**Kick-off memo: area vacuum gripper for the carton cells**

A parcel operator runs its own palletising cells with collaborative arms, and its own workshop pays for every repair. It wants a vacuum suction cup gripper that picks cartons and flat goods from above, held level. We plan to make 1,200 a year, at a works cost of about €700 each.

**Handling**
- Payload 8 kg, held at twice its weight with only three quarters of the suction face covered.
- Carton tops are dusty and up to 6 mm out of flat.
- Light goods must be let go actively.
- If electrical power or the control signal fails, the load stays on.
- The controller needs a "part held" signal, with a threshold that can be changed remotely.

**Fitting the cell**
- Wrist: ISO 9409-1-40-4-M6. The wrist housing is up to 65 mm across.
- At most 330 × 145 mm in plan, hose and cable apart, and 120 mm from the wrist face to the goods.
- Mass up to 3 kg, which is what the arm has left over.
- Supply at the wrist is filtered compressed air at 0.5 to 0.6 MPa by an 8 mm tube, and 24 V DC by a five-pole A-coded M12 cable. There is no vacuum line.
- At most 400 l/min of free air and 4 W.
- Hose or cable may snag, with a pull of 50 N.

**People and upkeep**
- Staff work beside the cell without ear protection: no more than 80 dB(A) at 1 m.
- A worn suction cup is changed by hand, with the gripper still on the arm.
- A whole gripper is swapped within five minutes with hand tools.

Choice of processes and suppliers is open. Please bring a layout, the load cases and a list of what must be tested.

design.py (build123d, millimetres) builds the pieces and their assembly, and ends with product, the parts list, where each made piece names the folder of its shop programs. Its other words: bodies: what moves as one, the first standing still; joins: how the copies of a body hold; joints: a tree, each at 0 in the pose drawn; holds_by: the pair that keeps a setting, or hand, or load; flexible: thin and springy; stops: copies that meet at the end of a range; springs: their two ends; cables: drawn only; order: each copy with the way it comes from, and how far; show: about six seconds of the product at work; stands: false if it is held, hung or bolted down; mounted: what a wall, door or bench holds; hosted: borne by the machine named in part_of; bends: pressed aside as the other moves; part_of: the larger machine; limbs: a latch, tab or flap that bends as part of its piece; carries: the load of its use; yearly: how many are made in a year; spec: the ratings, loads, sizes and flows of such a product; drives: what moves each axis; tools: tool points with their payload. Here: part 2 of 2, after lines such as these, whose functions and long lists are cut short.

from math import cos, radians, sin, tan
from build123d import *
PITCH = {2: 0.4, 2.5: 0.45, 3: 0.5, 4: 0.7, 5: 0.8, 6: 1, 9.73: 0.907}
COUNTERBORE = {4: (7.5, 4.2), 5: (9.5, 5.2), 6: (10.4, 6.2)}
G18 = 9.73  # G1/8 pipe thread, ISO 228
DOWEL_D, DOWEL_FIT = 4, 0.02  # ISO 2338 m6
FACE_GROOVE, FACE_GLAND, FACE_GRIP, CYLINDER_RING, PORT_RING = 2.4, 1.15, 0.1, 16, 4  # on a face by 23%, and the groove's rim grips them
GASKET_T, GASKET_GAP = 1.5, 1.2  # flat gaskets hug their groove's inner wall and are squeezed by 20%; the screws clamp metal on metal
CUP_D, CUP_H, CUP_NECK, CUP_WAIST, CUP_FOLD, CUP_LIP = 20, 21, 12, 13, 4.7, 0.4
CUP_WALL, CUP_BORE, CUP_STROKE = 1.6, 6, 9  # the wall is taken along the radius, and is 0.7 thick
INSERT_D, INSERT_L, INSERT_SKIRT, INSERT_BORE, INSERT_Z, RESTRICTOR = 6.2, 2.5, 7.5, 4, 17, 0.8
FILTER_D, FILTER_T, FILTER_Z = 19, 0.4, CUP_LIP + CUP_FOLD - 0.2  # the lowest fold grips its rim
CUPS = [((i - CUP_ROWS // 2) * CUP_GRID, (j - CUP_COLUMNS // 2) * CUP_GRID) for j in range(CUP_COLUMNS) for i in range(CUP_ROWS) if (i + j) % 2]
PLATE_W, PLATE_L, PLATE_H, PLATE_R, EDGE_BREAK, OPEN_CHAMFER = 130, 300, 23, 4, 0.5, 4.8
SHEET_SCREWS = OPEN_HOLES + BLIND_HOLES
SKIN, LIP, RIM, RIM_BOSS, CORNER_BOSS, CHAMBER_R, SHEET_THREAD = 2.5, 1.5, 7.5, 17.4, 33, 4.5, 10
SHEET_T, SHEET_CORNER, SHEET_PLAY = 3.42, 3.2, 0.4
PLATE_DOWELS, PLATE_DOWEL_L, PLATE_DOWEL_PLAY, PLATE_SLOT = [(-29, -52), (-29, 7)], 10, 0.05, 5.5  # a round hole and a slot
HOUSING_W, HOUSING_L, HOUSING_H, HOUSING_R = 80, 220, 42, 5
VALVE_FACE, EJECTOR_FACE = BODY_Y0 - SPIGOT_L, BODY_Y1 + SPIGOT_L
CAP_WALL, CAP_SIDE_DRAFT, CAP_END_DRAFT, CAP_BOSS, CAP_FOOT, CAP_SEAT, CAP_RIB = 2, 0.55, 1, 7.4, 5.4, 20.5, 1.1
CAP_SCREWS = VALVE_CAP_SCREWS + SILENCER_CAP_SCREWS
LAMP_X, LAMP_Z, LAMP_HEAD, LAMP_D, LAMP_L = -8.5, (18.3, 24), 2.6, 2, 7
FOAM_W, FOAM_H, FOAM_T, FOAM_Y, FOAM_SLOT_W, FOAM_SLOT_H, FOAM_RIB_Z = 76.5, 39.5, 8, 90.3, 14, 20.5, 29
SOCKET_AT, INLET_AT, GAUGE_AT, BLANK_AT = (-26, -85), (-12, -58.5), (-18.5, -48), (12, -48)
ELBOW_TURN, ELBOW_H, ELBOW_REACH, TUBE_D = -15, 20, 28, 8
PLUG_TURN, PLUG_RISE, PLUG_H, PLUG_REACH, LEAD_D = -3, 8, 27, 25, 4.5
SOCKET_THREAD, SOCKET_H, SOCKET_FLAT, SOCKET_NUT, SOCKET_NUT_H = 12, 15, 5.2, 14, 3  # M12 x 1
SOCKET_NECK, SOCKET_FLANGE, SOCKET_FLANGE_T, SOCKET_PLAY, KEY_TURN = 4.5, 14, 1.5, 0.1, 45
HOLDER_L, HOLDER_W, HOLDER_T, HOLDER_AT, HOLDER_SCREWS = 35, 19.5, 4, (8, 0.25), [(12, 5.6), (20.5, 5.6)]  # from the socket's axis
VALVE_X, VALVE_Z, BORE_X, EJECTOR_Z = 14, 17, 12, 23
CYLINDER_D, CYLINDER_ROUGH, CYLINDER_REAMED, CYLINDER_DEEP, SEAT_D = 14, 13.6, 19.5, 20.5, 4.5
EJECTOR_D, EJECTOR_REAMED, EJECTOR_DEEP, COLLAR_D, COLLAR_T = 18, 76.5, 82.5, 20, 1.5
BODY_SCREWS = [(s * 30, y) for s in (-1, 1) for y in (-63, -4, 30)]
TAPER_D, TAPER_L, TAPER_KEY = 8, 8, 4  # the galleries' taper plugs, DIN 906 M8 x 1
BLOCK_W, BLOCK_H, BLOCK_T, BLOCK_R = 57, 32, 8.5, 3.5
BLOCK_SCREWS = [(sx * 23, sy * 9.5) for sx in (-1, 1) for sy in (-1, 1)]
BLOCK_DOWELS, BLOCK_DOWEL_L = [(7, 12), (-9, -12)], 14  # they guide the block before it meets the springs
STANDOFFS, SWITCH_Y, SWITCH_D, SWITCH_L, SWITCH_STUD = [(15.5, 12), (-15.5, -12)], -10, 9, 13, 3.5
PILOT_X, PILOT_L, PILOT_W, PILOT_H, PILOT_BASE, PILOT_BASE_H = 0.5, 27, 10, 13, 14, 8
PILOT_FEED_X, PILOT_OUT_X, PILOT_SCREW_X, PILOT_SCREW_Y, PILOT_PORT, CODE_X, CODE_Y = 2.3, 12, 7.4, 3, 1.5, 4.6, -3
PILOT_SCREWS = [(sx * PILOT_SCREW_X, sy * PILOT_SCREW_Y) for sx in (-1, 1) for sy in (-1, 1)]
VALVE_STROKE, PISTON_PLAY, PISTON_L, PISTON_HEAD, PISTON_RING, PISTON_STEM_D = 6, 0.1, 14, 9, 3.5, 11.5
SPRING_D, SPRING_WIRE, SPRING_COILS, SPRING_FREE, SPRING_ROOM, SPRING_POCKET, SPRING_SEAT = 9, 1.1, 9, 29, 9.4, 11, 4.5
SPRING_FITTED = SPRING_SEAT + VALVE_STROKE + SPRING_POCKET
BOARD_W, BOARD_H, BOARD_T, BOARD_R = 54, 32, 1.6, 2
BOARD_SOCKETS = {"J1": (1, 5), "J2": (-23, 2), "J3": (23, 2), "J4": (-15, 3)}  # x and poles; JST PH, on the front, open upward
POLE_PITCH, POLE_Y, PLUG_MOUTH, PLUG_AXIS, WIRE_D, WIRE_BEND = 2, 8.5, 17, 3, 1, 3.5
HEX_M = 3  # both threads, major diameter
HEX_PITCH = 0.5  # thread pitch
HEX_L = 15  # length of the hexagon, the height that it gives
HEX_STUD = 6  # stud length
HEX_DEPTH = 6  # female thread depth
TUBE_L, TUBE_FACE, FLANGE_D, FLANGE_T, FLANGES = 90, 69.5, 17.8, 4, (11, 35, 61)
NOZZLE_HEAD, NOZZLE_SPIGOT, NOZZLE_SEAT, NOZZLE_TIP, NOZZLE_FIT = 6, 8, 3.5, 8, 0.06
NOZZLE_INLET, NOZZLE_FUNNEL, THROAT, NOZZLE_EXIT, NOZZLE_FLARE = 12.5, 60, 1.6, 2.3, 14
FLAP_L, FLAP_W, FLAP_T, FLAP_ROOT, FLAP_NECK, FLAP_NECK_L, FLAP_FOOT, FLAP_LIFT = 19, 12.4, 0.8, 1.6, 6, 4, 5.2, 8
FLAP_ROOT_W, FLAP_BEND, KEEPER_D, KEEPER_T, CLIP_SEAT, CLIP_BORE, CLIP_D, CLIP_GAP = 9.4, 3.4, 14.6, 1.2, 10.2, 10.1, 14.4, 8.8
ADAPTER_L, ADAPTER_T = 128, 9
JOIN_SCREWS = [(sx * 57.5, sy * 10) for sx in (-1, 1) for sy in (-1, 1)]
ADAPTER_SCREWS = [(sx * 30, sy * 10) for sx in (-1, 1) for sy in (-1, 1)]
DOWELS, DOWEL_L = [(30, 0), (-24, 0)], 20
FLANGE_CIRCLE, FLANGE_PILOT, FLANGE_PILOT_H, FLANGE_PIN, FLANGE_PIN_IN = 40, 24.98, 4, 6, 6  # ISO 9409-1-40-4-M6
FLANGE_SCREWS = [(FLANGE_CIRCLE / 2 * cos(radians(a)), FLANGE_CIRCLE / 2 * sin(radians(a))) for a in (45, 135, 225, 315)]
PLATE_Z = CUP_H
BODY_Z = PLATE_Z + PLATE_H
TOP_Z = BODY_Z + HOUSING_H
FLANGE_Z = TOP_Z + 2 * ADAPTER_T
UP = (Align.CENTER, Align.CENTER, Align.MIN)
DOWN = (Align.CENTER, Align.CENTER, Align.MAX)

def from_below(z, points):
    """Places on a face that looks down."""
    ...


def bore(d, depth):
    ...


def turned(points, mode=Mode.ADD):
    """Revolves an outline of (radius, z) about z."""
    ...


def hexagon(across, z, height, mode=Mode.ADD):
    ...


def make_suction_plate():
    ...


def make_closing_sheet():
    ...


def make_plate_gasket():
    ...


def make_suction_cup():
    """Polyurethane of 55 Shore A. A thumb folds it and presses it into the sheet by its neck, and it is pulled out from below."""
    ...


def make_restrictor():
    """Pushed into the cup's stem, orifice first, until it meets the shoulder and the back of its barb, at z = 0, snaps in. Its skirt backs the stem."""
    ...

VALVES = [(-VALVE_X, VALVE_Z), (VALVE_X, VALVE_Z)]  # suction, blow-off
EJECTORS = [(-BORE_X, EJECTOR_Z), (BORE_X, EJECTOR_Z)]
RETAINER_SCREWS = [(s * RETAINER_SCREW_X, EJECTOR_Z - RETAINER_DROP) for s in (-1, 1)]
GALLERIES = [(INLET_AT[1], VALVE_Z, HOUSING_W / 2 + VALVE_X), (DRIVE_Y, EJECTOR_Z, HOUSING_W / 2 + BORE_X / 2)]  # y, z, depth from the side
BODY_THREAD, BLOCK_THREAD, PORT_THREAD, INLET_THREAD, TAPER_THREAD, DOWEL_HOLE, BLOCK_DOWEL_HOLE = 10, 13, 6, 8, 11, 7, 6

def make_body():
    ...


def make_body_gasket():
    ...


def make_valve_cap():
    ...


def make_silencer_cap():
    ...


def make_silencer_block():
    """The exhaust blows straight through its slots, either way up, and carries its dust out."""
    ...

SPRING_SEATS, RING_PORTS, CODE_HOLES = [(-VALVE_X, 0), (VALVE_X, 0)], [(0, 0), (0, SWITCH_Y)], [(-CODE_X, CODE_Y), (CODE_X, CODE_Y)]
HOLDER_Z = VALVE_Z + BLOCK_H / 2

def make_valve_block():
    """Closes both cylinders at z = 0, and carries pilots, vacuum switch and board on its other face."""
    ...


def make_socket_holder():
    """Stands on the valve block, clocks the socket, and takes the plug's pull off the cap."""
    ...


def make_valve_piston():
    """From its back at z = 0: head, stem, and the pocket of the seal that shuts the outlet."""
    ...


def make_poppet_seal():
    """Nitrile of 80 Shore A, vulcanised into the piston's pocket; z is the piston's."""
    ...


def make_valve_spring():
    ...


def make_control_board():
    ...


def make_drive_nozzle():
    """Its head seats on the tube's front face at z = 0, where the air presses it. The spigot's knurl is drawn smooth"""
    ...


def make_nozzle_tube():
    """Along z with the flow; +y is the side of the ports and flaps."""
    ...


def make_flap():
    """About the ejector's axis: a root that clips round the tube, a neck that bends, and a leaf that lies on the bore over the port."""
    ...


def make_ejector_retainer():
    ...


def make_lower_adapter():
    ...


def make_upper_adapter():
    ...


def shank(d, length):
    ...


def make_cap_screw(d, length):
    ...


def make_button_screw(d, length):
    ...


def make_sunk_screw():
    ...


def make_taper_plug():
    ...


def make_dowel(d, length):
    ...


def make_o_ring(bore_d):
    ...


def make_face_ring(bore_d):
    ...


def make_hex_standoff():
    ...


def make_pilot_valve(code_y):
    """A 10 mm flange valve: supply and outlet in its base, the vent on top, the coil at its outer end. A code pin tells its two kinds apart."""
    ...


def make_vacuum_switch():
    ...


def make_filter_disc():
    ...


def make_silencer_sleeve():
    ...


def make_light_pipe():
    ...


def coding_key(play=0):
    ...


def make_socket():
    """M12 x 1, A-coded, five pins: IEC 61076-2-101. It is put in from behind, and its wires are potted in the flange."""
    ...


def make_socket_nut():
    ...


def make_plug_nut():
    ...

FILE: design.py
def make_plug_carrier():
    with BuildPart() as carrier:
        turned([(0, 6), (4.1, 6), (4.1, 15), (5.5, 15), (5.5, 16), (4.65, 16), (4.65, 21.5), (6, 21.5), (6, 25.5), (0, 25.5)])
        with Locations(Rot(0, 0, -PLUG_TURN)):
            add(coding_key(0.1), mode=Mode.SUBTRACT)
    return carrier.part


def make_plug_body():
    with BuildPart() as grip:
        with Locations((0, 0, 21.5)):
            Cylinder(6.6, 9, align=UP)
        fillet(grip.edges().group_by(Axis.Z)[-1], 1.5)
        with Locations(Location((0, 0, PLUG_H), (0, 90 - PLUG_RISE, 0))):
            Cylinder(4.7, PLUG_REACH - 6, align=UP)
            with Locations((0, 0, PLUG_REACH - 7)):
                Cylinder(5.1, 7, align=UP)
        chamfer(grip.faces().sort_by(Axis.X)[-1].edges(), 1)
        add(make_plug_carrier(), mode=Mode.SUBTRACT)
    return grip.part


def make_elbow_stud():
    with BuildPart() as stud:
        Cylinder(6.5, 2, align=UP)
        hexagon(13, 2, 4.5)
        shank(G18, 6)
        Cylinder(3.8, 11, align=UP)
        with Locations((0, 0, 11)):  # the elbow swivels on this barb
            Cylinder(4.4, 1.5, align=DOWN)
        Hole(2.8)
    return stud.part


def make_elbow_body():
    along = Location((0, 0, ELBOW_H), (0, 90, 0))
    with BuildPart() as elbow:
        with Locations((0, 0, 6.5)):
            Cylinder(5.8, ELBOW_H - 6.5, align=UP)
        with Locations(along):
            Sphere(5.8)
            Cylinder(5.8, 11, align=UP)
            with Locations((0, 0, 11)):
                Cylinder(6.3, ELBOW_REACH - 13.5, align=UP)
            Cylinder(2.8, ELBOW_REACH, align=UP, mode=Mode.SUBTRACT)
            with Locations((0, 0, ELBOW_REACH)):
                bore(TUBE_D + 0.1, 18)
                bore(TUBE_D + 2, 7)
        with from_below(6.5, [(0, 0)]):
            bore(7.6, 4.5)
            bore(5.6, ELBOW_H - 6.5)
        with Locations((0, 0, 11)):
            bore(8.8, 1.5)
    return elbow.part


def make_elbow_collar():
    with BuildPart() as collar:
        turned([(TUBE_D / 2 + 0.05, -7), (TUBE_D / 2 + 1, -7), (TUBE_D / 2 + 1, -1.5), (6.2, -1.5), (6.2, -0.4), (5.8, 0), (TUBE_D / 2 + 0.05, 0)])
    return collar.part


def make_gauge_port():
    """Its own valve keeps it shut until a tube is pushed in."""
    with BuildPart() as fitting:
        turned([(0, 0), (3.9, 0), (3.9, 12.3), (3, 12.3), (3, 13.2), (4.2, 13.2), (4.2, 14.8), (3.7, 15.3), (2.05, 15.3), (2.05, 4), (0, 4)])
        hexagon(8, 0, 3.3)
        shank(5, 4)
        with from_below(-4, [(0, 0)]):
            bore(2.5, 6)
    return fitting.part


def make_blanking_plug():
    with BuildPart() as plug:
        hexagon(8, 0, 3.5)
        shank(5, 4)
    return plug.part


def make_cable_tie():
    """Round the tube, whose axis is z, and the lead beside it along y."""
    apart = (TUBE_D + LEAD_D) / 2
    with BuildPart() as tie:
        for more, mode in ((0.8, Mode.ADD), (0, Mode.SUBTRACT)):
            with BuildSketch():
                Circle(TUBE_D / 2 + more)
                with Locations((0, apart)):
                    Circle(LEAD_D / 2 + more)
                tip = (TUBE_D - LEAD_D) / 2 / apart
                side = (1 - tip * tip) ** 0.5
                big, small = TUBE_D / 2 + more, LEAD_D / 2 + more
                Polygon((big * side, big * tip), (small * side, apart + small * tip), (-small * side, apart + small * tip), (-big * side, big * tip), align=None)
            extrude(amount=1.25, both=True, mode=mode)
        with Locations((TUBE_D / 2 + 1.7, 0.5, 0)):
            Box(3, 4, 4)
    return tie.part


# ---------------------------------------------------------------- places

FLIP = Rot(180, 0, 0)
ALONG_Y, AGAINST_Y = Rot(-90, 0, 0), Rot(90, 0, 0)
BLOCK = Pos(0, VALVE_FACE, BODY_Z + VALVE_Z) * AGAINST_Y
BLOCK_FRONT = BLOCK * Pos(0, 0, BLOCK_T)
PISTON_Y = VALVE_FACE + VALVE_STROKE
PISTONS = [Pos(x, PISTON_Y, BODY_Z + z) * ALONG_Y for x, z in VALVES]
SPRING_Y = VALVE_FACE - SPRING_SEAT
TUBES = [Pos(x, EJECTOR_FACE - TUBE_FACE, BODY_Z + z) * ALONG_Y for x, z in EJECTORS]
FLAP_PLACES = [place * Pos(0, 0, s + FLANGE_T) for place in TUBES for s in FLANGES[:2]]
SOCKET, HOLDER = Pos(*SOCKET_AT, TOP_Z), Pos(*SOCKET_AT, BODY_Z + HOLDER_Z)
PLUG = SOCKET * Rot(0, 0, PLUG_TURN)
ELBOW = Pos(*INLET_AT, TOP_Z) * Rot(0, 0, ELBOW_TURN)
COLLAR = ELBOW * Pos(ELBOW_REACH, 0, ELBOW_H) * Rot(0, 90, 0)
PLUG_END = PLUG * Pos(0, 0, PLUG_H) * Rot(0, 90 - PLUG_RISE, 0) * Pos(0, 0, PLUG_REACH)
LOOP = [((62, -48, 116.5), (0.55, 0.78, 0.3)), ((72.5, -20, 124.5), (0.18, 0.95, 0.27)), ((76, 22, 133.5), (0, 1, 0.18))]  # the air tube, round the wrist
LOOP_PLANES = [Plane(at, Vector(0, 0, 1).cross(Vector(way)), way) for at, way in LOOP]
TUBE_BEND = ([41, -64, 110], [0.93, 0.28, 0.24])
SCREW_SEAT, FLANGE_SEAT = ADAPTER_T - COUNTERBORE[5][1], ADAPTER_T - COUNTERBORE[6][1]

if __name__ == "__main__":
    cup, restrictor, filter_disc = make_suction_cup(), make_restrictor(), make_filter_disc()
    tube, nozzle, flap, sleeve = make_nozzle_tube(), make_drive_nozzle(), make_flap(), make_silencer_sleeve()
    piston, poppet, spring, standoff, light_pipe = make_valve_piston(), make_poppet_seal(), make_valve_spring(), make_hex_standoff(), make_light_pipe()
    ejector_ring, piston_ring, cylinder_ring, port_ring = make_o_ring(EJECTOR_D), make_o_ring(CYLINDER_D), make_face_ring(CYLINDER_RING), make_face_ring(PORT_RING)
    m2, m25, m3, m4, block_screw, m5, flange_screw = (make_cap_screw(*size) for size in ((2, 12), (2.5, 25), (3, 6), (4, 12), (4, 16), (5, 12), (6, 10)))
    sunk_screw, button_screw, holder_screw, gallery_plug = make_sunk_screw(), make_button_screw(5, 10), make_button_screw(4, 10), make_taper_plug()
    dowel, plate_dowel, block_dowel = (make_dowel(DOWEL_D, length) for length in (DOWEL_L, PLATE_DOWEL_L, BLOCK_DOWEL_L))
    ring_stations = [-NOZZLE_HEAD / 2, *[s + FLANGE_T / 2 for s in FLANGES]]
    lamp_lean = tan(radians(CAP_END_DRAFT))
    assembly = Compound(children=[
        Pos(0, 0, BODY_Z) * make_body(),  # Body-1
        Pos(0, 0, PLATE_Z) * make_suction_plate(),  # Suction plate-1
        Pos(0, 0, PLATE_Z) * make_closing_sheet(),  # Closing sheet-1
        Pos(0, 0, PLATE_Z + SHEET_T + (GASKET_GAP - GASKET_T) / 2) * make_plate_gasket(),  # Plate gasket-1
        *[Pos(x, y, PLATE_Z) * FLIP * sunk_screw for x, y in SHEET_SCREWS],  # Sheet screw
        *[Pos(x, y, 0) * cup for x, y in CUPS],  # Suction cup
        *[Pos(x, y, INSERT_Z) * FLIP * restrictor for x, y in CUPS],  # Restrictor
        *[Pos(x, y, FILTER_Z) * filter_disc for x, y in CUPS],  # Filter disc
        Pos(0, 0, BODY_Z + (GASKET_GAP - GASKET_T) / 2) * make_body_gasket(),  # Body gasket-1
        *[Pos(x, y, BODY_Z + DOWEL_HOLE - PLATE_DOWEL_L) * plate_dowel for x, y in PLATE_DOWELS],  # Plate dowel
        *[Pos(x, y, BODY_Z - SKIN) * FLIP * button_screw for x, y in BODY_SCREWS],  # Body screw
        *[Pos(HOUSING_W / 2, y, BODY_Z + z) * Rot(0, 90, 0) * gallery_plug for y, z, _ in GALLERIES],  # Gallery plug
        *[place * tube for place in TUBES],  # Nozzle tube
        *[place * nozzle for place in TUBES],  # Drive nozzle
        *[place * Pos(0, 0, s) * ejector_ring for place in TUBES for s in ring_stations],  # Ejector O-ring
        *[place * flap for place in FLAP_PLACES],  # Flap
        Pos(0, EJECTOR_FACE, BODY_Z + EJECTOR_Z) * ALONG_Y * make_ejector_retainer(),  # Ejector retainer-1
        *[Pos(x, EJECTOR_FACE + SHEET_T, BODY_Z + z) * ALONG_Y * m4 for x, z in RETAINER_SCREWS],  # Retainer screw
        *[place * Pos(0, 0, TUBE_FACE + SHEET_T) * sleeve for place in TUBES],  # Silencer sleeve
        Pos(0, FOAM_Y, BODY_Z + FOAM_H / 2) * ALONG_Y * make_silencer_block(),  # Silencer block-1
        Pos(0, HOUSING_L / 2, BODY_Z) * Rot(0, 0, 180) * make_silencer_cap(),  # Silencer cap-1
        *[place * piston for place in PISTONS],  # Valve piston
        *[place * Pos(0, 0, PISTON_RING) * piston_ring for place in PISTONS],  # Piston O-ring
        *[place * poppet for place in PISTONS],  # Poppet seal
        *[Pos(x, SPRING_Y, BODY_Z + z) * ALONG_Y * spring for x, z in VALVES],  # Valve spring
        *[BLOCK * Pos(x, y, -BLOCK_DOWEL_HOLE) * block_dowel for x, y in BLOCK_DOWELS],  # Block dowel
        *[BLOCK * Pos(x, y, FACE_GLAND / 2) * cylinder_ring for x, y in SPRING_SEATS],  # Cylinder O-ring
        *[BLOCK * Pos(x, y, FACE_GLAND / 2) * port_ring for x, y in RING_PORTS],  # Port O-ring
        BLOCK * make_valve_block(),  # Valve block-1
        *[BLOCK_FRONT * Pos(x, y, -COUNTERBORE[4][1]) * block_screw for x, y in BLOCK_SCREWS],  # Block screw
        BLOCK_FRONT * Rot(0, 0, 180) * make_pilot_valve(-CODE_Y),  # Suction pilot valve-1
        BLOCK_FRONT * make_pilot_valve(CODE_Y),  # Blow-off pilot valve-1
        *[BLOCK_FRONT * Pos(x, y, PILOT_BASE_H) * m2 for x, y in PILOT_SCREWS],  # Pilot screw
        BLOCK_FRONT * Pos(0, SWITCH_Y, 0) * make_vacuum_switch(),  # Vacuum switch-1
        *[BLOCK_FRONT * Pos(x, y, 0) * standoff for x, y in STANDOFFS],  # Standoff
        BLOCK_FRONT * Pos(0, 0, HEX_L) * make_control_board(),  # Control board-1
        *[BLOCK_FRONT * Pos(x, y, HEX_L + BOARD_T) * m3 for x, y in STANDOFFS],  # Board screw
        Pos(0, -HOUSING_L / 2, BODY_Z) * make_valve_cap(),  # Valve cap-1
        *[Pos(LAMP_X, z * lamp_lean - HOUSING_L / 2, BODY_Z + z) * AGAINST_Y * light_pipe for z in LAMP_Z],  # Light pipe
        *[Pos(x, y, BODY_Z + CAP_SEAT) * m25 for x, y in CAP_SCREWS],  # Cap screw
        HOLDER * make_socket_holder(),  # Socket holder-1
        *[HOLDER * Pos(x, y, HOLDER_T) * holder_screw for x, y in HOLDER_SCREWS],  # Holder screw
        SOCKET * make_socket(),  # M12 socket-1
        SOCKET * make_socket_nut(),  # Socket nut-1
        PLUG * make_plug_nut(),  # Plug nut-1
        PLUG * make_plug_carrier(),  # Plug contact carrier-1
        PLUG * make_plug_body(),  # Plug body-1
        ELBOW * make_elbow_stud(),  # Elbow stud-1
        ELBOW * make_elbow_body(),  # Elbow body-1
        COLLAR * make_elbow_collar(),  # Elbow collar-1
        Pos(*GAUGE_AT, TOP_Z) * make_gauge_port(),  # Gauge port-1
        Pos(*BLANK_AT, TOP_Z) * make_blanking_plug(),  # Blanking plug-1
        LOOP_PLANES[0].location * make_cable_tie(),  # Cable tie-1
        Pos(0, 0, TOP_Z) * make_lower_adapter(),  # Lower adapter-1
        Pos(0, 0, TOP_Z + ADAPTER_T) * make_upper_adapter(),  # Upper adapter-1
        *[Pos(x, y, TOP_Z + (ADAPTER_T - DOWEL_L) / 2) * dowel for x, y in DOWELS],  # Adapter dowel
        *[Pos(x, y, TOP_Z + SCREW_SEAT) * m5 for x, y in ADAPTER_SCREWS],  # Adapter screw
        *[Pos(x, y, TOP_Z + ADAPTER_T + SCREW_SEAT) * m5 for x, y in JOIN_SCREWS],  # Adapter screw
        *[Pos(x, y, FLANGE_Z - FLANGE_SEAT) * FLIP * flange_screw for x, y in FLANGE_SCREWS],  # Flange screw
        Pos(FLANGE_CIRCLE / 2, 0, FLANGE_Z - FLANGE_PIN_IN) * make_dowel(FLANGE_PIN, 10),  # Flange dowel-1
    ])


def copies(name, first, last):
    return [f"{name}-{k}" for k in range(first, last + 1)]


def put(names, way, travel):
    return {"put": names, "from": way, "travel": travel}


def put_in(steps):
    return [name for step in steps for name in step.get("put") or put_in(step["steps"]) if not name.startswith("@")]


def thread(male, d, pitch, z0, z1):
    return {"male": male, "d": d, "pitch": pitch, "from": [0, 0, z0], "to": [0, 0, z1]}


def made(folder, material, finish, **more):
    return {"folder": folder, "material": material, "finish": finish, **more}


def unit(name, material, finish, grams, *threads):
    return {"bought": name, "material": material, "finish": finish, "grams": grams, **({"threads": list(threads)} if threads else {})}


def leaving(place):
    """A cable's point at a place, along its z."""
    return ["gripper", list(place.position), list(place.z_axis.direction)]


def on_block(x, y, z, way):
    """A cable's point in the frame of the valve block's front."""
    return ["gripper", list((BLOCK_FRONT * Pos(x, y, z)).position), [way[0], -way[2], way[1]]]


def wire(colour, socket, pole, *way):
    """It rises behind the board, loops over its top with slack to unplug it, and enters its plug from above."""
    middle, poles = BOARD_SOCKETS[socket]
    x, z = middle + POLE_PITCH * ((poles + 1) / 2 - pole), HEX_L + BOARD_T + PLUG_AXIS
    loop = [on_block(x, PLUG_MOUTH, z - 2 * WIRE_BEND, (0, 1, 0)), on_block(x, PLUG_MOUTH + WIRE_BEND, z - WIRE_BEND, (0, 0, 1)), on_block(x, PLUG_MOUTH, z, (0, -1, 0))]
    return {"d": WIRE_D, "finish": f"{colour} plastic", "through": [*way, *loop]}


def socket_wire(colour, pole, x, y):
    """From its contact, down past the block's open corner and along under the holder."""
    level, tail = 6.5 + 1.3 * pole, SOCKET * Pos(x, y, -SOCKET_NECK - SOCKET_FLANGE_T) * FLIP
    return wire(colour, "J1", pole, leaving(tail), on_block(-17, level, 5.5 - y - x / 2, (1, 0, 0)), on_block(1 - POLE_PITCH * pole, level, 10, (0.9, 0, 0.4)))


def pilot_wire(colour, socket, pole, side):
    """Out of the coil's end; the wire to the outer pole is the nearer to the board."""
    end, z = side * (PILOT_X + PILOT_L), 8.5 + side * (4.5 - 3 * pole)
    return wire(colour, socket, pole, on_block(end, 0, z, (side, 0, 0)), on_block(end + side * 4, 4.5, z + 0.5, (0, 1, 0)))


def switch_wire(colour, pole):
    """It passes over the pilot's base."""
    x, side = -8 - 1.5 * pole, on_block(-SWITCH_D / 2, SWITCH_Y + 1.5 * (2 - pole), 9, (-1, 0, 0))
    return wire(colour, "J4", pole, side, on_block(x, -3.5, 12, (0, 0.9, 0.3)), on_block(x, 5, 13, (0, 1, 0)))


def cartridge(k):
    rings = copies("Ejector O-ring", 4 * k - 3, 4 * k)
    return {"group": f"cartridge {k}", "steps": [
        {"put": [f"Nozzle tube-{k}"]}, put([rings[2]], FAR, 60), put([rings[3]], FAR, 35), put([rings[1]], NEAR, 20),
        put(copies("Flap", 2 * k - 1, 2 * k), BELOW, 12), put([f"Drive nozzle-{k}"], NEAR, 15), put([rings[0]], NEAR, 10)]}


def valve(k):
    return {"group": f"piston {k}", "steps": [{"put": [f"Valve piston-{k}"]}, put([f"Poppet seal-{k}"], FAR, 5), put([f"Piston O-ring-{k}"], NEAR, 10)]}


ABOVE, BELOW, NEAR, FAR, RIGHT = [0, 0, 1], [0, 0, -1], [0, -1, 0], [0, 1, 0], [1, 0, 0]
ALL_CUPS, ALL_RESTRICTORS, ALL_FILTERS = (copies(name, 1, len(CUPS)) for name in ("Suction cup", "Restrictor", "Filter disc"))
FLAPS = [f"flap {k}" for k in range(1, 5)]
VALVE_NAMES = ["suction valve", "blow-off valve"]
AIR_IN, AIR_OUT, IN_CUP = list((COLLAR * Pos(0, 0, -12)).position), list((TUBES[0] * Pos(0, 0, TUBE_L - 2)).position), [*CUPS[0], FILTER_Z - 2]
CONTACTS = {"brown": (-1.8, -1.8), "grey": (0, 0), "blue": (1.8, 1.8), "black": (1.8, -1.8), "white": (-1.8, 1.8)}  # pins 1, 5, 3, 4 and 2, in the order of J1
ALUMINIUM, NITRILE = "aluminium 6061-T6", "rubber NBR"
M12_SOCKET = "M12 A panel socket with pins, 5 poles, 60 V 4 A, IP67, rear mounted, with flat, wires and JST PH plug"
M12_PLUG = "M12 A angled cable plug, 5 poles, 60 V 4 A, clear moulded body"
PILOT_VALVE = "10 mm solenoid pilot valve 3/2, {} at rest, 24 V DC 1 W, 7 bar, with lead and JST PH plug"
PUSH_IN_ELBOW = "push-in elbow G1/8, 8 mm tube, all metal, 10 bar"

ORDER = [
    {"put": ["Body-1"]},
    put(copies("Gallery plug", 1, 2), RIGHT, 15),
    put(copies("Block dowel", 1, 2), NEAR, 15),
    put(copies("Plate dowel", 1, 2), BELOW, 15),
    cartridge(1), put(["@cartridge 1"], FAR, 85),
    cartridge(2), put(["@cartridge 2"], FAR, 85),
    put(["Ejector retainer-1"], FAR, 30),
    put(copies("Retainer screw", 1, 2), FAR, 20),
    put(copies("Silencer sleeve", 1, 2), FAR, 25),
    valve(1), put(["@piston 1"], NEAR, 30),
    valve(2), put(["@piston 2"], NEAR, 30),
    put(copies("Valve spring", 1, 2), NEAR, 25),
    {"group": "block", "steps": [{"put": ["Valve block-1"]}, put(copies("Cylinder O-ring", 1, 2) + copies("Port O-ring", 1, 2), FAR, 5)]},
    put(["@block"], NEAR, 15),
    put(copies("Block screw", 1, 4), NEAR, 20),
    put(["Vacuum switch-1"], NEAR, 15),
    put(copies("Standoff", 1, 2), NEAR, 15),
    put(["Suction pilot valve-1", "Blow-off pilot valve-1"], NEAR, 25),
    put(copies("Pilot screw", 1, 4), NEAR, 20),
    {"group": "socket", "steps": [{"put": ["Socket holder-1"]}, put(["M12 socket-1"], BELOW, 30), put(["Socket nut-1"], ABOVE, 20)]},
    put(["@socket"], ABOVE, 15),
    put(copies("Holder screw", 1, 2), ABOVE, 20),
    put(["Control board-1"], NEAR, 10),
    put(copies("Board screw", 1, 2), NEAR, 15),
    # The four plugs are pushed in from above. The body is then laid on its back, so that both gaskets lie in their grooves
    put(["Body gasket-1"], BELOW, 10),
    put(["Suction plate-1"], BELOW, 20),
    put(copies("Body screw", 1, len(BODY_SCREWS)), BELOW, 35),
    put(["Plate gasket-1"], BELOW, 15),
    {"group": "cup sheet", "steps": [{"put": ["Closing sheet-1"]}, put(ALL_CUPS, BELOW, 15), put(ALL_RESTRICTORS, ABOVE, 15), put(ALL_FILTERS, BELOW, 10)]},
    put(["@cup sheet"], BELOW, 20),
    put(copies("Sheet screw", 1, len(SHEET_SCREWS)), BELOW, 40),
    {"group": "exhaust end", "steps": [{"put": ["Silencer cap-1"]}, put(["Silencer block-1"], BELOW, 40)]},
    put(["@exhaust end"], ABOVE, 50),
    {"group": "socket end", "steps": [{"put": ["Valve cap-1"]}, put(copies("Light pipe", 1, 2), NEAR, 12)]},
    put(["@socket end"], ABOVE, 60),
    put(copies("Cap screw", 1, len(CAP_SCREWS)), ABOVE, 55),
    put(["Blanking plug-1"], ABOVE, 10),
    put(["Gauge port-1"], ABOVE, 10),
    put(["Elbow stud-1", "Elbow body-1", "Elbow collar-1"], ABOVE, 25),
    {"group": "lower bar", "steps": [{"put": ["Lower adapter-1"]}, put(copies("Adapter dowel", 1, 2), ABOVE, 20)]},
    put(["@lower bar"], ABOVE, 30),
    put(copies("Adapter screw", 1, 4), ABOVE, 25),
    # In use this bar is screwed to the robot's wrist first, and the gripper to it; here its flange screws only lie in it
    {"group": "upper bar", "steps": [{"put": ["Upper adapter-1"]}, put(["Flange dowel-1"], ABOVE, 12), put(copies("Flange screw", 1, 4), BELOW, 20)]},
    put(["@upper bar"], ABOVE, 20),
    put(copies("Adapter screw", 5, 8), ABOVE, 25),
    put(["Plug nut-1", "Plug contact carrier-1", "Plug body-1"], ABOVE, 15),
    {"put": ["Cable tie-1"], "in_place": "tied"},
]
MOVING = {"cups": ALL_CUPS + ALL_RESTRICTORS + ALL_FILTERS,
          **{name: [f"Valve piston-{k}", f"Piston O-ring-{k}", f"Poppet seal-{k}"] for k, name in enumerate(VALVE_NAMES, 1)}}
BODIES = {"gripper": [name for name in put_in(ORDER) if not any(name in others for others in MOVING.values())], **MOVING}

product = {
    "name": "Area vacuum gripper with bellows suction cups",
    "yearly": 1200,
    "part_of": "collaborative robot arm",
    "stands": False,
    "mounted": ["Upper adapter-1"],
    "pieces": {
        "Body": made("body", ALUMINIUM, "#d9dade paint"),
        "Suction plate": made("suction_plate", ALUMINIUM, "#c9cad4 paint"),
        "Closing sheet": made("closing_sheet", "aluminium 5052-H32", "anodised aluminium"),
        "Plate gasket": made("plate_gasket", NITRILE, "black rubber"),
        "Suction cup": made("suction_cup", "TPU", "#0b9668 plastic"),
        "Restrictor": made("restrictor", "acetal (POM)", "white plastic"),
        "Body gasket": made("body_gasket", NITRILE, "black rubber"),
        "Nozzle tube": made("nozzle_tube", "acetal (POM)", "#2a56a8 plastic"),
        "Drive nozzle": made("drive_nozzle", "brass C360", "brass"),
        "Flap": made("flap", NITRILE, "black rubber"),
        "Ejector retainer": made("ejector_retainer", "aluminium 5052-H32", "aluminium"),
        "Silencer block": made("silencer_block", "foam", "dark grey foam"),
        "Silencer cap": made("silencer_cap", "ABS", "#4b4e60 plastic"),
        "Valve cap": made("valve_cap", "ABS", "#4b4e60 plastic"),
        "Valve piston": made("valve_piston", "brass C360", "brass"),
        "Poppet seal": made("poppet_seal", NITRILE, "black rubber"),
        "Valve spring": made("valve_spring", "stainless steel 304", "stainless steel"),
        "Valve block": made("valve_block", ALUMINIUM, "anodised aluminium"),
        "Socket holder": made("socket_holder", ALUMINIUM, "aluminium"),
        "Control board": made("control_board", "FR4", "green"),
        "Lower adapter": made("lower_adapter", ALUMINIUM, "aluminium"),
        "Upper adapter": made("upper_adapter", ALUMINIUM, "aluminium"),
        # All screws are set with medium thread locker but the caps', which have a nylon patch and take 0.1 N m
        "Sheet screw": {"bought": "ISO10642 M4x12"},
        "Body screw": {"bought": "ISO7380 M5x10"},
        "Holder screw": {"bought": "ISO7380 M4x10"},
        "Gallery plug": unit("taper screw plug DIN906 M8x1, steel, hexagon socket 4", "mild steel S235", "zinc steel", 2.5,
                             {**thread(True, TAPER_D, 1, 0, -TAPER_L), "taper": "1:16"}),  # set with thread sealant
        "Retainer screw": {"bought": "ISO4762 M4x12"},
        "Block screw": {"bought": "ISO4762 M4x16"},
        "Pilot screw": {"bought": "ISO4762 M2x12"},
        "Board screw": {"bought": "ISO4762 M3x6"},
        "Cap screw": {"bought": "ISO4762 M2.5x25", "finish": "blackened steel"},
        "Adapter screw": {"bought": "ISO4762 M5x12"},
        "Flange screw": {"bought": "ISO4762 M6x10", "hosted": True},
        "Adapter dowel": {"bought": "ISO2338 4x20"},
        "Plate dowel": {"bought": "ISO2338 4x10"},
        "Block dowel": {"bought": "ISO2338 4x14"},
        "Flange dowel": {"bought": "ISO2338 6x10"},
        "Ejector O-ring": {"bought": "ORING 15x1.5"},
        "Piston O-ring": {"bought": "ORING 11x1.5"},
        "Cylinder O-ring": {"bought": "ORING 16x1.5"},
        "Port O-ring": {"bought": "ORING 4x1.5"},
        # A disc lies ahead of each orifice, where it is brushed off or changed from outside
        "Filter disc": {**unit("filter disc for bellows cups, polyester mesh 0.15 mm, 19 x 0.4", "PET", "white plastic", 0.05), "flexible": True},
        "Silencer sleeve": unit("porous sintered polyethylene silencer tube 18 x 13 x 45", "HDPE", "white plastic", 3),
        "Suction pilot valve": unit(PILOT_VALVE.format("closed"), "PBT-GF30", "black plastic", 10),
        "Blow-off pilot valve": unit(PILOT_VALVE.format("open"), "PBT-GF30", "black plastic", 10),
        "Vacuum switch": unit("electronic vacuum switch M5, 0 to -100 kPa, PNP and IO-Link, 24 V DC 0.3 W, with lead and JST PH plug", "brass", "nickel", 6,
                              thread(True, 5, 0.8, 0, -SWITCH_STUD)),
        "Standoff": unit("male-female hexagon standoff M3 x 15 + 6, 5.5 across flats, brass", "brass", "brass", 3.34,
                         thread(True, HEX_M, HEX_PITCH, -1.5 * HEX_PITCH, -HEX_STUD), thread(False, HEX_M, HEX_PITCH, HEX_L, HEX_L - HEX_DEPTH)),
        "Light pipe": unit("light pipe with head, 2 x 7", "PC", "clear", 0.03),

        "M12 socket": unit(M12_SOCKET, "brass", "nickel", 10, thread(True, SOCKET_THREAD, 1, -SOCKET_NECK, SOCKET_H)),
        "Socket nut": unit("thin panel nut M12x1, hexagon 14, 3 thick, brass", "brass", "nickel", 1.4, thread(False, SOCKET_THREAD, 1, 0, SOCKET_NUT_H)),
        "Plug nut": unit(M12_PLUG, "brass", "nickel", 5, thread(False, 12, 1, 8, 15)),
        "Plug contact carrier": unit(M12_PLUG, "PA6", "black plastic", 2.5),
        "Plug body": unit(M12_PLUG, "PC", "translucent #a9ad62 plastic", 3),
        "Elbow stud": unit(PUSH_IN_ELBOW, "brass", "nickel", 8, thread(True, G18, PITCH[G18], 0, -6)),
        "Elbow body": unit(PUSH_IN_ELBOW, "brass", "nickel", 18),
        "Elbow collar": unit(PUSH_IN_ELBOW, "brass", "nickel", 2),
        "Gauge port": unit("self-sealing push-in fitting M5, 4 mm tube, 10 bar", "brass", "nickel", 4.5, thread(True, 5, 0.8, 0, -4)),
        "Blanking plug": unit("hexagon blanking plug M5 with sealing ring", "brass", "nickel", 2.3, thread(True, 5, 0.8, 0, -4)),
        "Cable tie": {**unit("cable tie 2.5 x 100, nylon, 80 N", "PA6", "black plastic", 0.3), "flexible": True},
    },
    "bodies": BODIES,
    "joins": [
        *[[insert, cup, "snap"] for inserts in (ALL_RESTRICTORS, ALL_FILTERS) for insert, cup in zip(inserts, ALL_CUPS)],
        *[[cup, "Closing sheet-1", "snap"] for cup in ALL_CUPS],
        *[[f"Flap-{k}", f"Nozzle tube-{(k + 1) // 2}", "snap"] for k in range(1, 5)],
        *[[f"Drive nozzle-{k}", f"Nozzle tube-{k}", "press"] for k in (1, 2)],
        *[[f"Poppet seal-{k}", f"Valve piston-{k}", "overmould"] for k in (1, 2)],
        *[[f"{name} dowel-{k}", "Body-1", "press"] for name in ("Plate", "Block") for k in (1, 2)],
        *[[f"Light pipe-{k}", "Valve cap-1", "glue"] for k in (1, 2)],
        *[[f"Adapter dowel-{k}", "Lower adapter-1", "press"] for k in (1, 2)],
        ["Flange dowel-1", "Upper adapter-1", "press"],
    ],
    "joints": [
        # The stems are fast in the sheet. Load and vacuum lift the lips until the folds meet, and the bellows spring back.
        {"name": "bellows", "type": "slide", "on": "gripper", "moves": "cups", "at": [0, 0, CUP_H], "axis": ABOVE, "range": [0, CUP_STROKE], "holds_by": "load"},
        *[{"name": name, "type": "slide", "on": "gripper", "moves": name, "at": [x, PISTON_Y, BODY_Z + z], "axis": NEAR, "range": [0, VALVE_STROKE]}
          for name, (x, z) in zip(VALVE_NAMES, VALVES)],
    ],
    "bends": [[cup, "Closing sheet-1"] for cup in ALL_CUPS],
    "stops": [{"joint": name, "at": at, "between": [f"{piece}-{k}", other]}
              for k, name in enumerate(VALVE_NAMES, 1) for at, piece, other in ((0, "Poppet seal", "Body-1"), (VALVE_STROKE, "Valve piston", "Valve block-1"))],
    "springs": [{"copy": f"Valve spring-{k}", "from": ["gripper", [x, SPRING_Y, BODY_Z + z]], "to": [name, [x, SPRING_Y + SPRING_FITTED, BODY_Z + z]]}
                for k, (name, (x, z)) in enumerate(zip(VALVE_NAMES, VALVES), 1)],
    "limbs": [{"name": name, "of": f"Flap-{k}", "box": [[-FLAP_W, 0, FLAP_BEND], [FLAP_W, EJECTOR_D, FLAP_L + 1]],
               "at": list((place * Pos(0, EJECTOR_D / 2 - FLAP_T, FLAP_BEND)).position), "axis": RIGHT, "range": [0, FLAP_LIFT]}
              for k, (name, place) in enumerate(zip(FLAPS, FLAP_PLACES), 1)],
    # Supply: 24 V DC, 0.11 A, from the robot's tool outlet by pins 1 and 3 of the M12 socket, through J1, a series diode and a fuse.
    # Pin 2 high stops the suction (Q1, J2), pin 5 high blows off (Q2, J3), 42 mA each; the vacuum switch (J4) answers on pin 4.
    # Without power or signal the suction runs and the blow-off is shut, so the load stays on while there is air.
    # All cups open hold -29 kPa, 21 sealed ones -35 and 45 -50. The switch comes set to -35 kPa, and is set anew from outside, by IO-Link on pin 4.
    # Air: 0.5 to 0.6 MPa, by the 8 mm tube, which runs on to the arm with the cable. The stop button belongs to the robot's controller.
    "cables": [
        {"d": TUBE_D, "finish": "black plastic", "through": [leaving(COLLAR), ["gripper", *TUBE_BEND], *[leaving(p.location) for p in LOOP_PLANES]]},
        {"d": LEAD_D, "finish": "black rubber", "through": [leaving(PLUG_END), *[leaving(p.location * Pos(0, (TUBE_D + LEAD_D) / 2, 0)) for p in LOOP_PLANES]]},
        *[socket_wire(colour, pole, *contact) for pole, (colour, contact) in enumerate(CONTACTS.items(), 1)],
        *[pilot_wire(colour, socket, pole, side) for socket, side in (("J2", -1), ("J3", 1)) for pole, colour in enumerate(("red", "black"), 1)],
        *[switch_wire(colour, pole) for pole, colour in enumerate(("brown", "black", "blue"), 1)],
    ],
    # The arm places the gripper; all that the controller moves in it are the two valve pistons. Pilot air and a spring shut each;
    # when its pilot vents, 0.5 MPa on 115 mm2, and on 154 once it has lifted, opens it against the spring's 22 to 39 N
    "drives": [{"joint": name, "by": ["Body-1", f"Valve piston-{k}"], "rated": 58, "peak": 69, "speed": 300} for k, name in enumerate(VALVE_NAMES, 1)],
    "tools": [{"on": ALL_CUPS[CUPS.index((0, 0))], "at": [0, 0, 0], "payload_kg": 8}],  # the middle of the lips; all cups share the load
    "carries": [{"on": ALL_CUPS, "newtons": 160}],  # twice the rated load
    "order": ORDER,
    # The arm presses the cups onto a carton, suction starts and draws them in, the flaps shut as the vacuum deepens, and a puff of air lets go
    "show": [
        {"move": {"bellows": CUP_STROKE / 3}, "seconds": 0.8},
        {"move": {"suction valve": VALVE_STROKE, **dict.fromkeys(FLAPS, FLAP_LIFT)}, "seconds": 0.4},
        {"move": {"bellows": CUP_STROKE, **dict.fromkeys(FLAPS, 0)}, "seconds": 1.2},
        {"light": True, "seconds": 1.4},
        {"move": {"suction valve": 0, "blow-off valve": VALVE_STROKE}, "seconds": 0.4},
        {"move": {"bellows": 0}, "seconds": 1.2},
        {"move": {"blow-off valve": 0}, "seconds": 0.6},
    ],
    "spec": {
        "grams": 2200,
        "size": [PLATE_L, None, None],
        "volts": 24,
        "watts": 2.6,
        "mates": [["Body-1", "G1/8"], ["Upper adapter-1", "PCD 40"]],
        "flows": [  # the ejectors take 300 l/min, draw 380 l/min at -20 kPa and 250 at -30, and end at -60
            {"of": "air", "bar": 6, "in": AIR_IN, "out": AIR_OUT, "open": {"suction valve": VALVE_STROKE}, "shut": {"suction valve": 0}, "bore": THROAT},
            {"of": "air", "bar": 6, "in": AIR_IN, "out": IN_CUP, "open": {"blow-off valve": VALVE_STROKE}, "shut": {"blow-off valve": 0}, "bore": RESTRICTOR},
            {"of": "air", "bar": -0.6, "in": IN_CUP, "out": AIR_OUT, "bore": RESTRICTOR},
        ],
        "loads": [{"on": "Closing sheet-1", "newtons": 160, "way": BELOW}],
    },
}
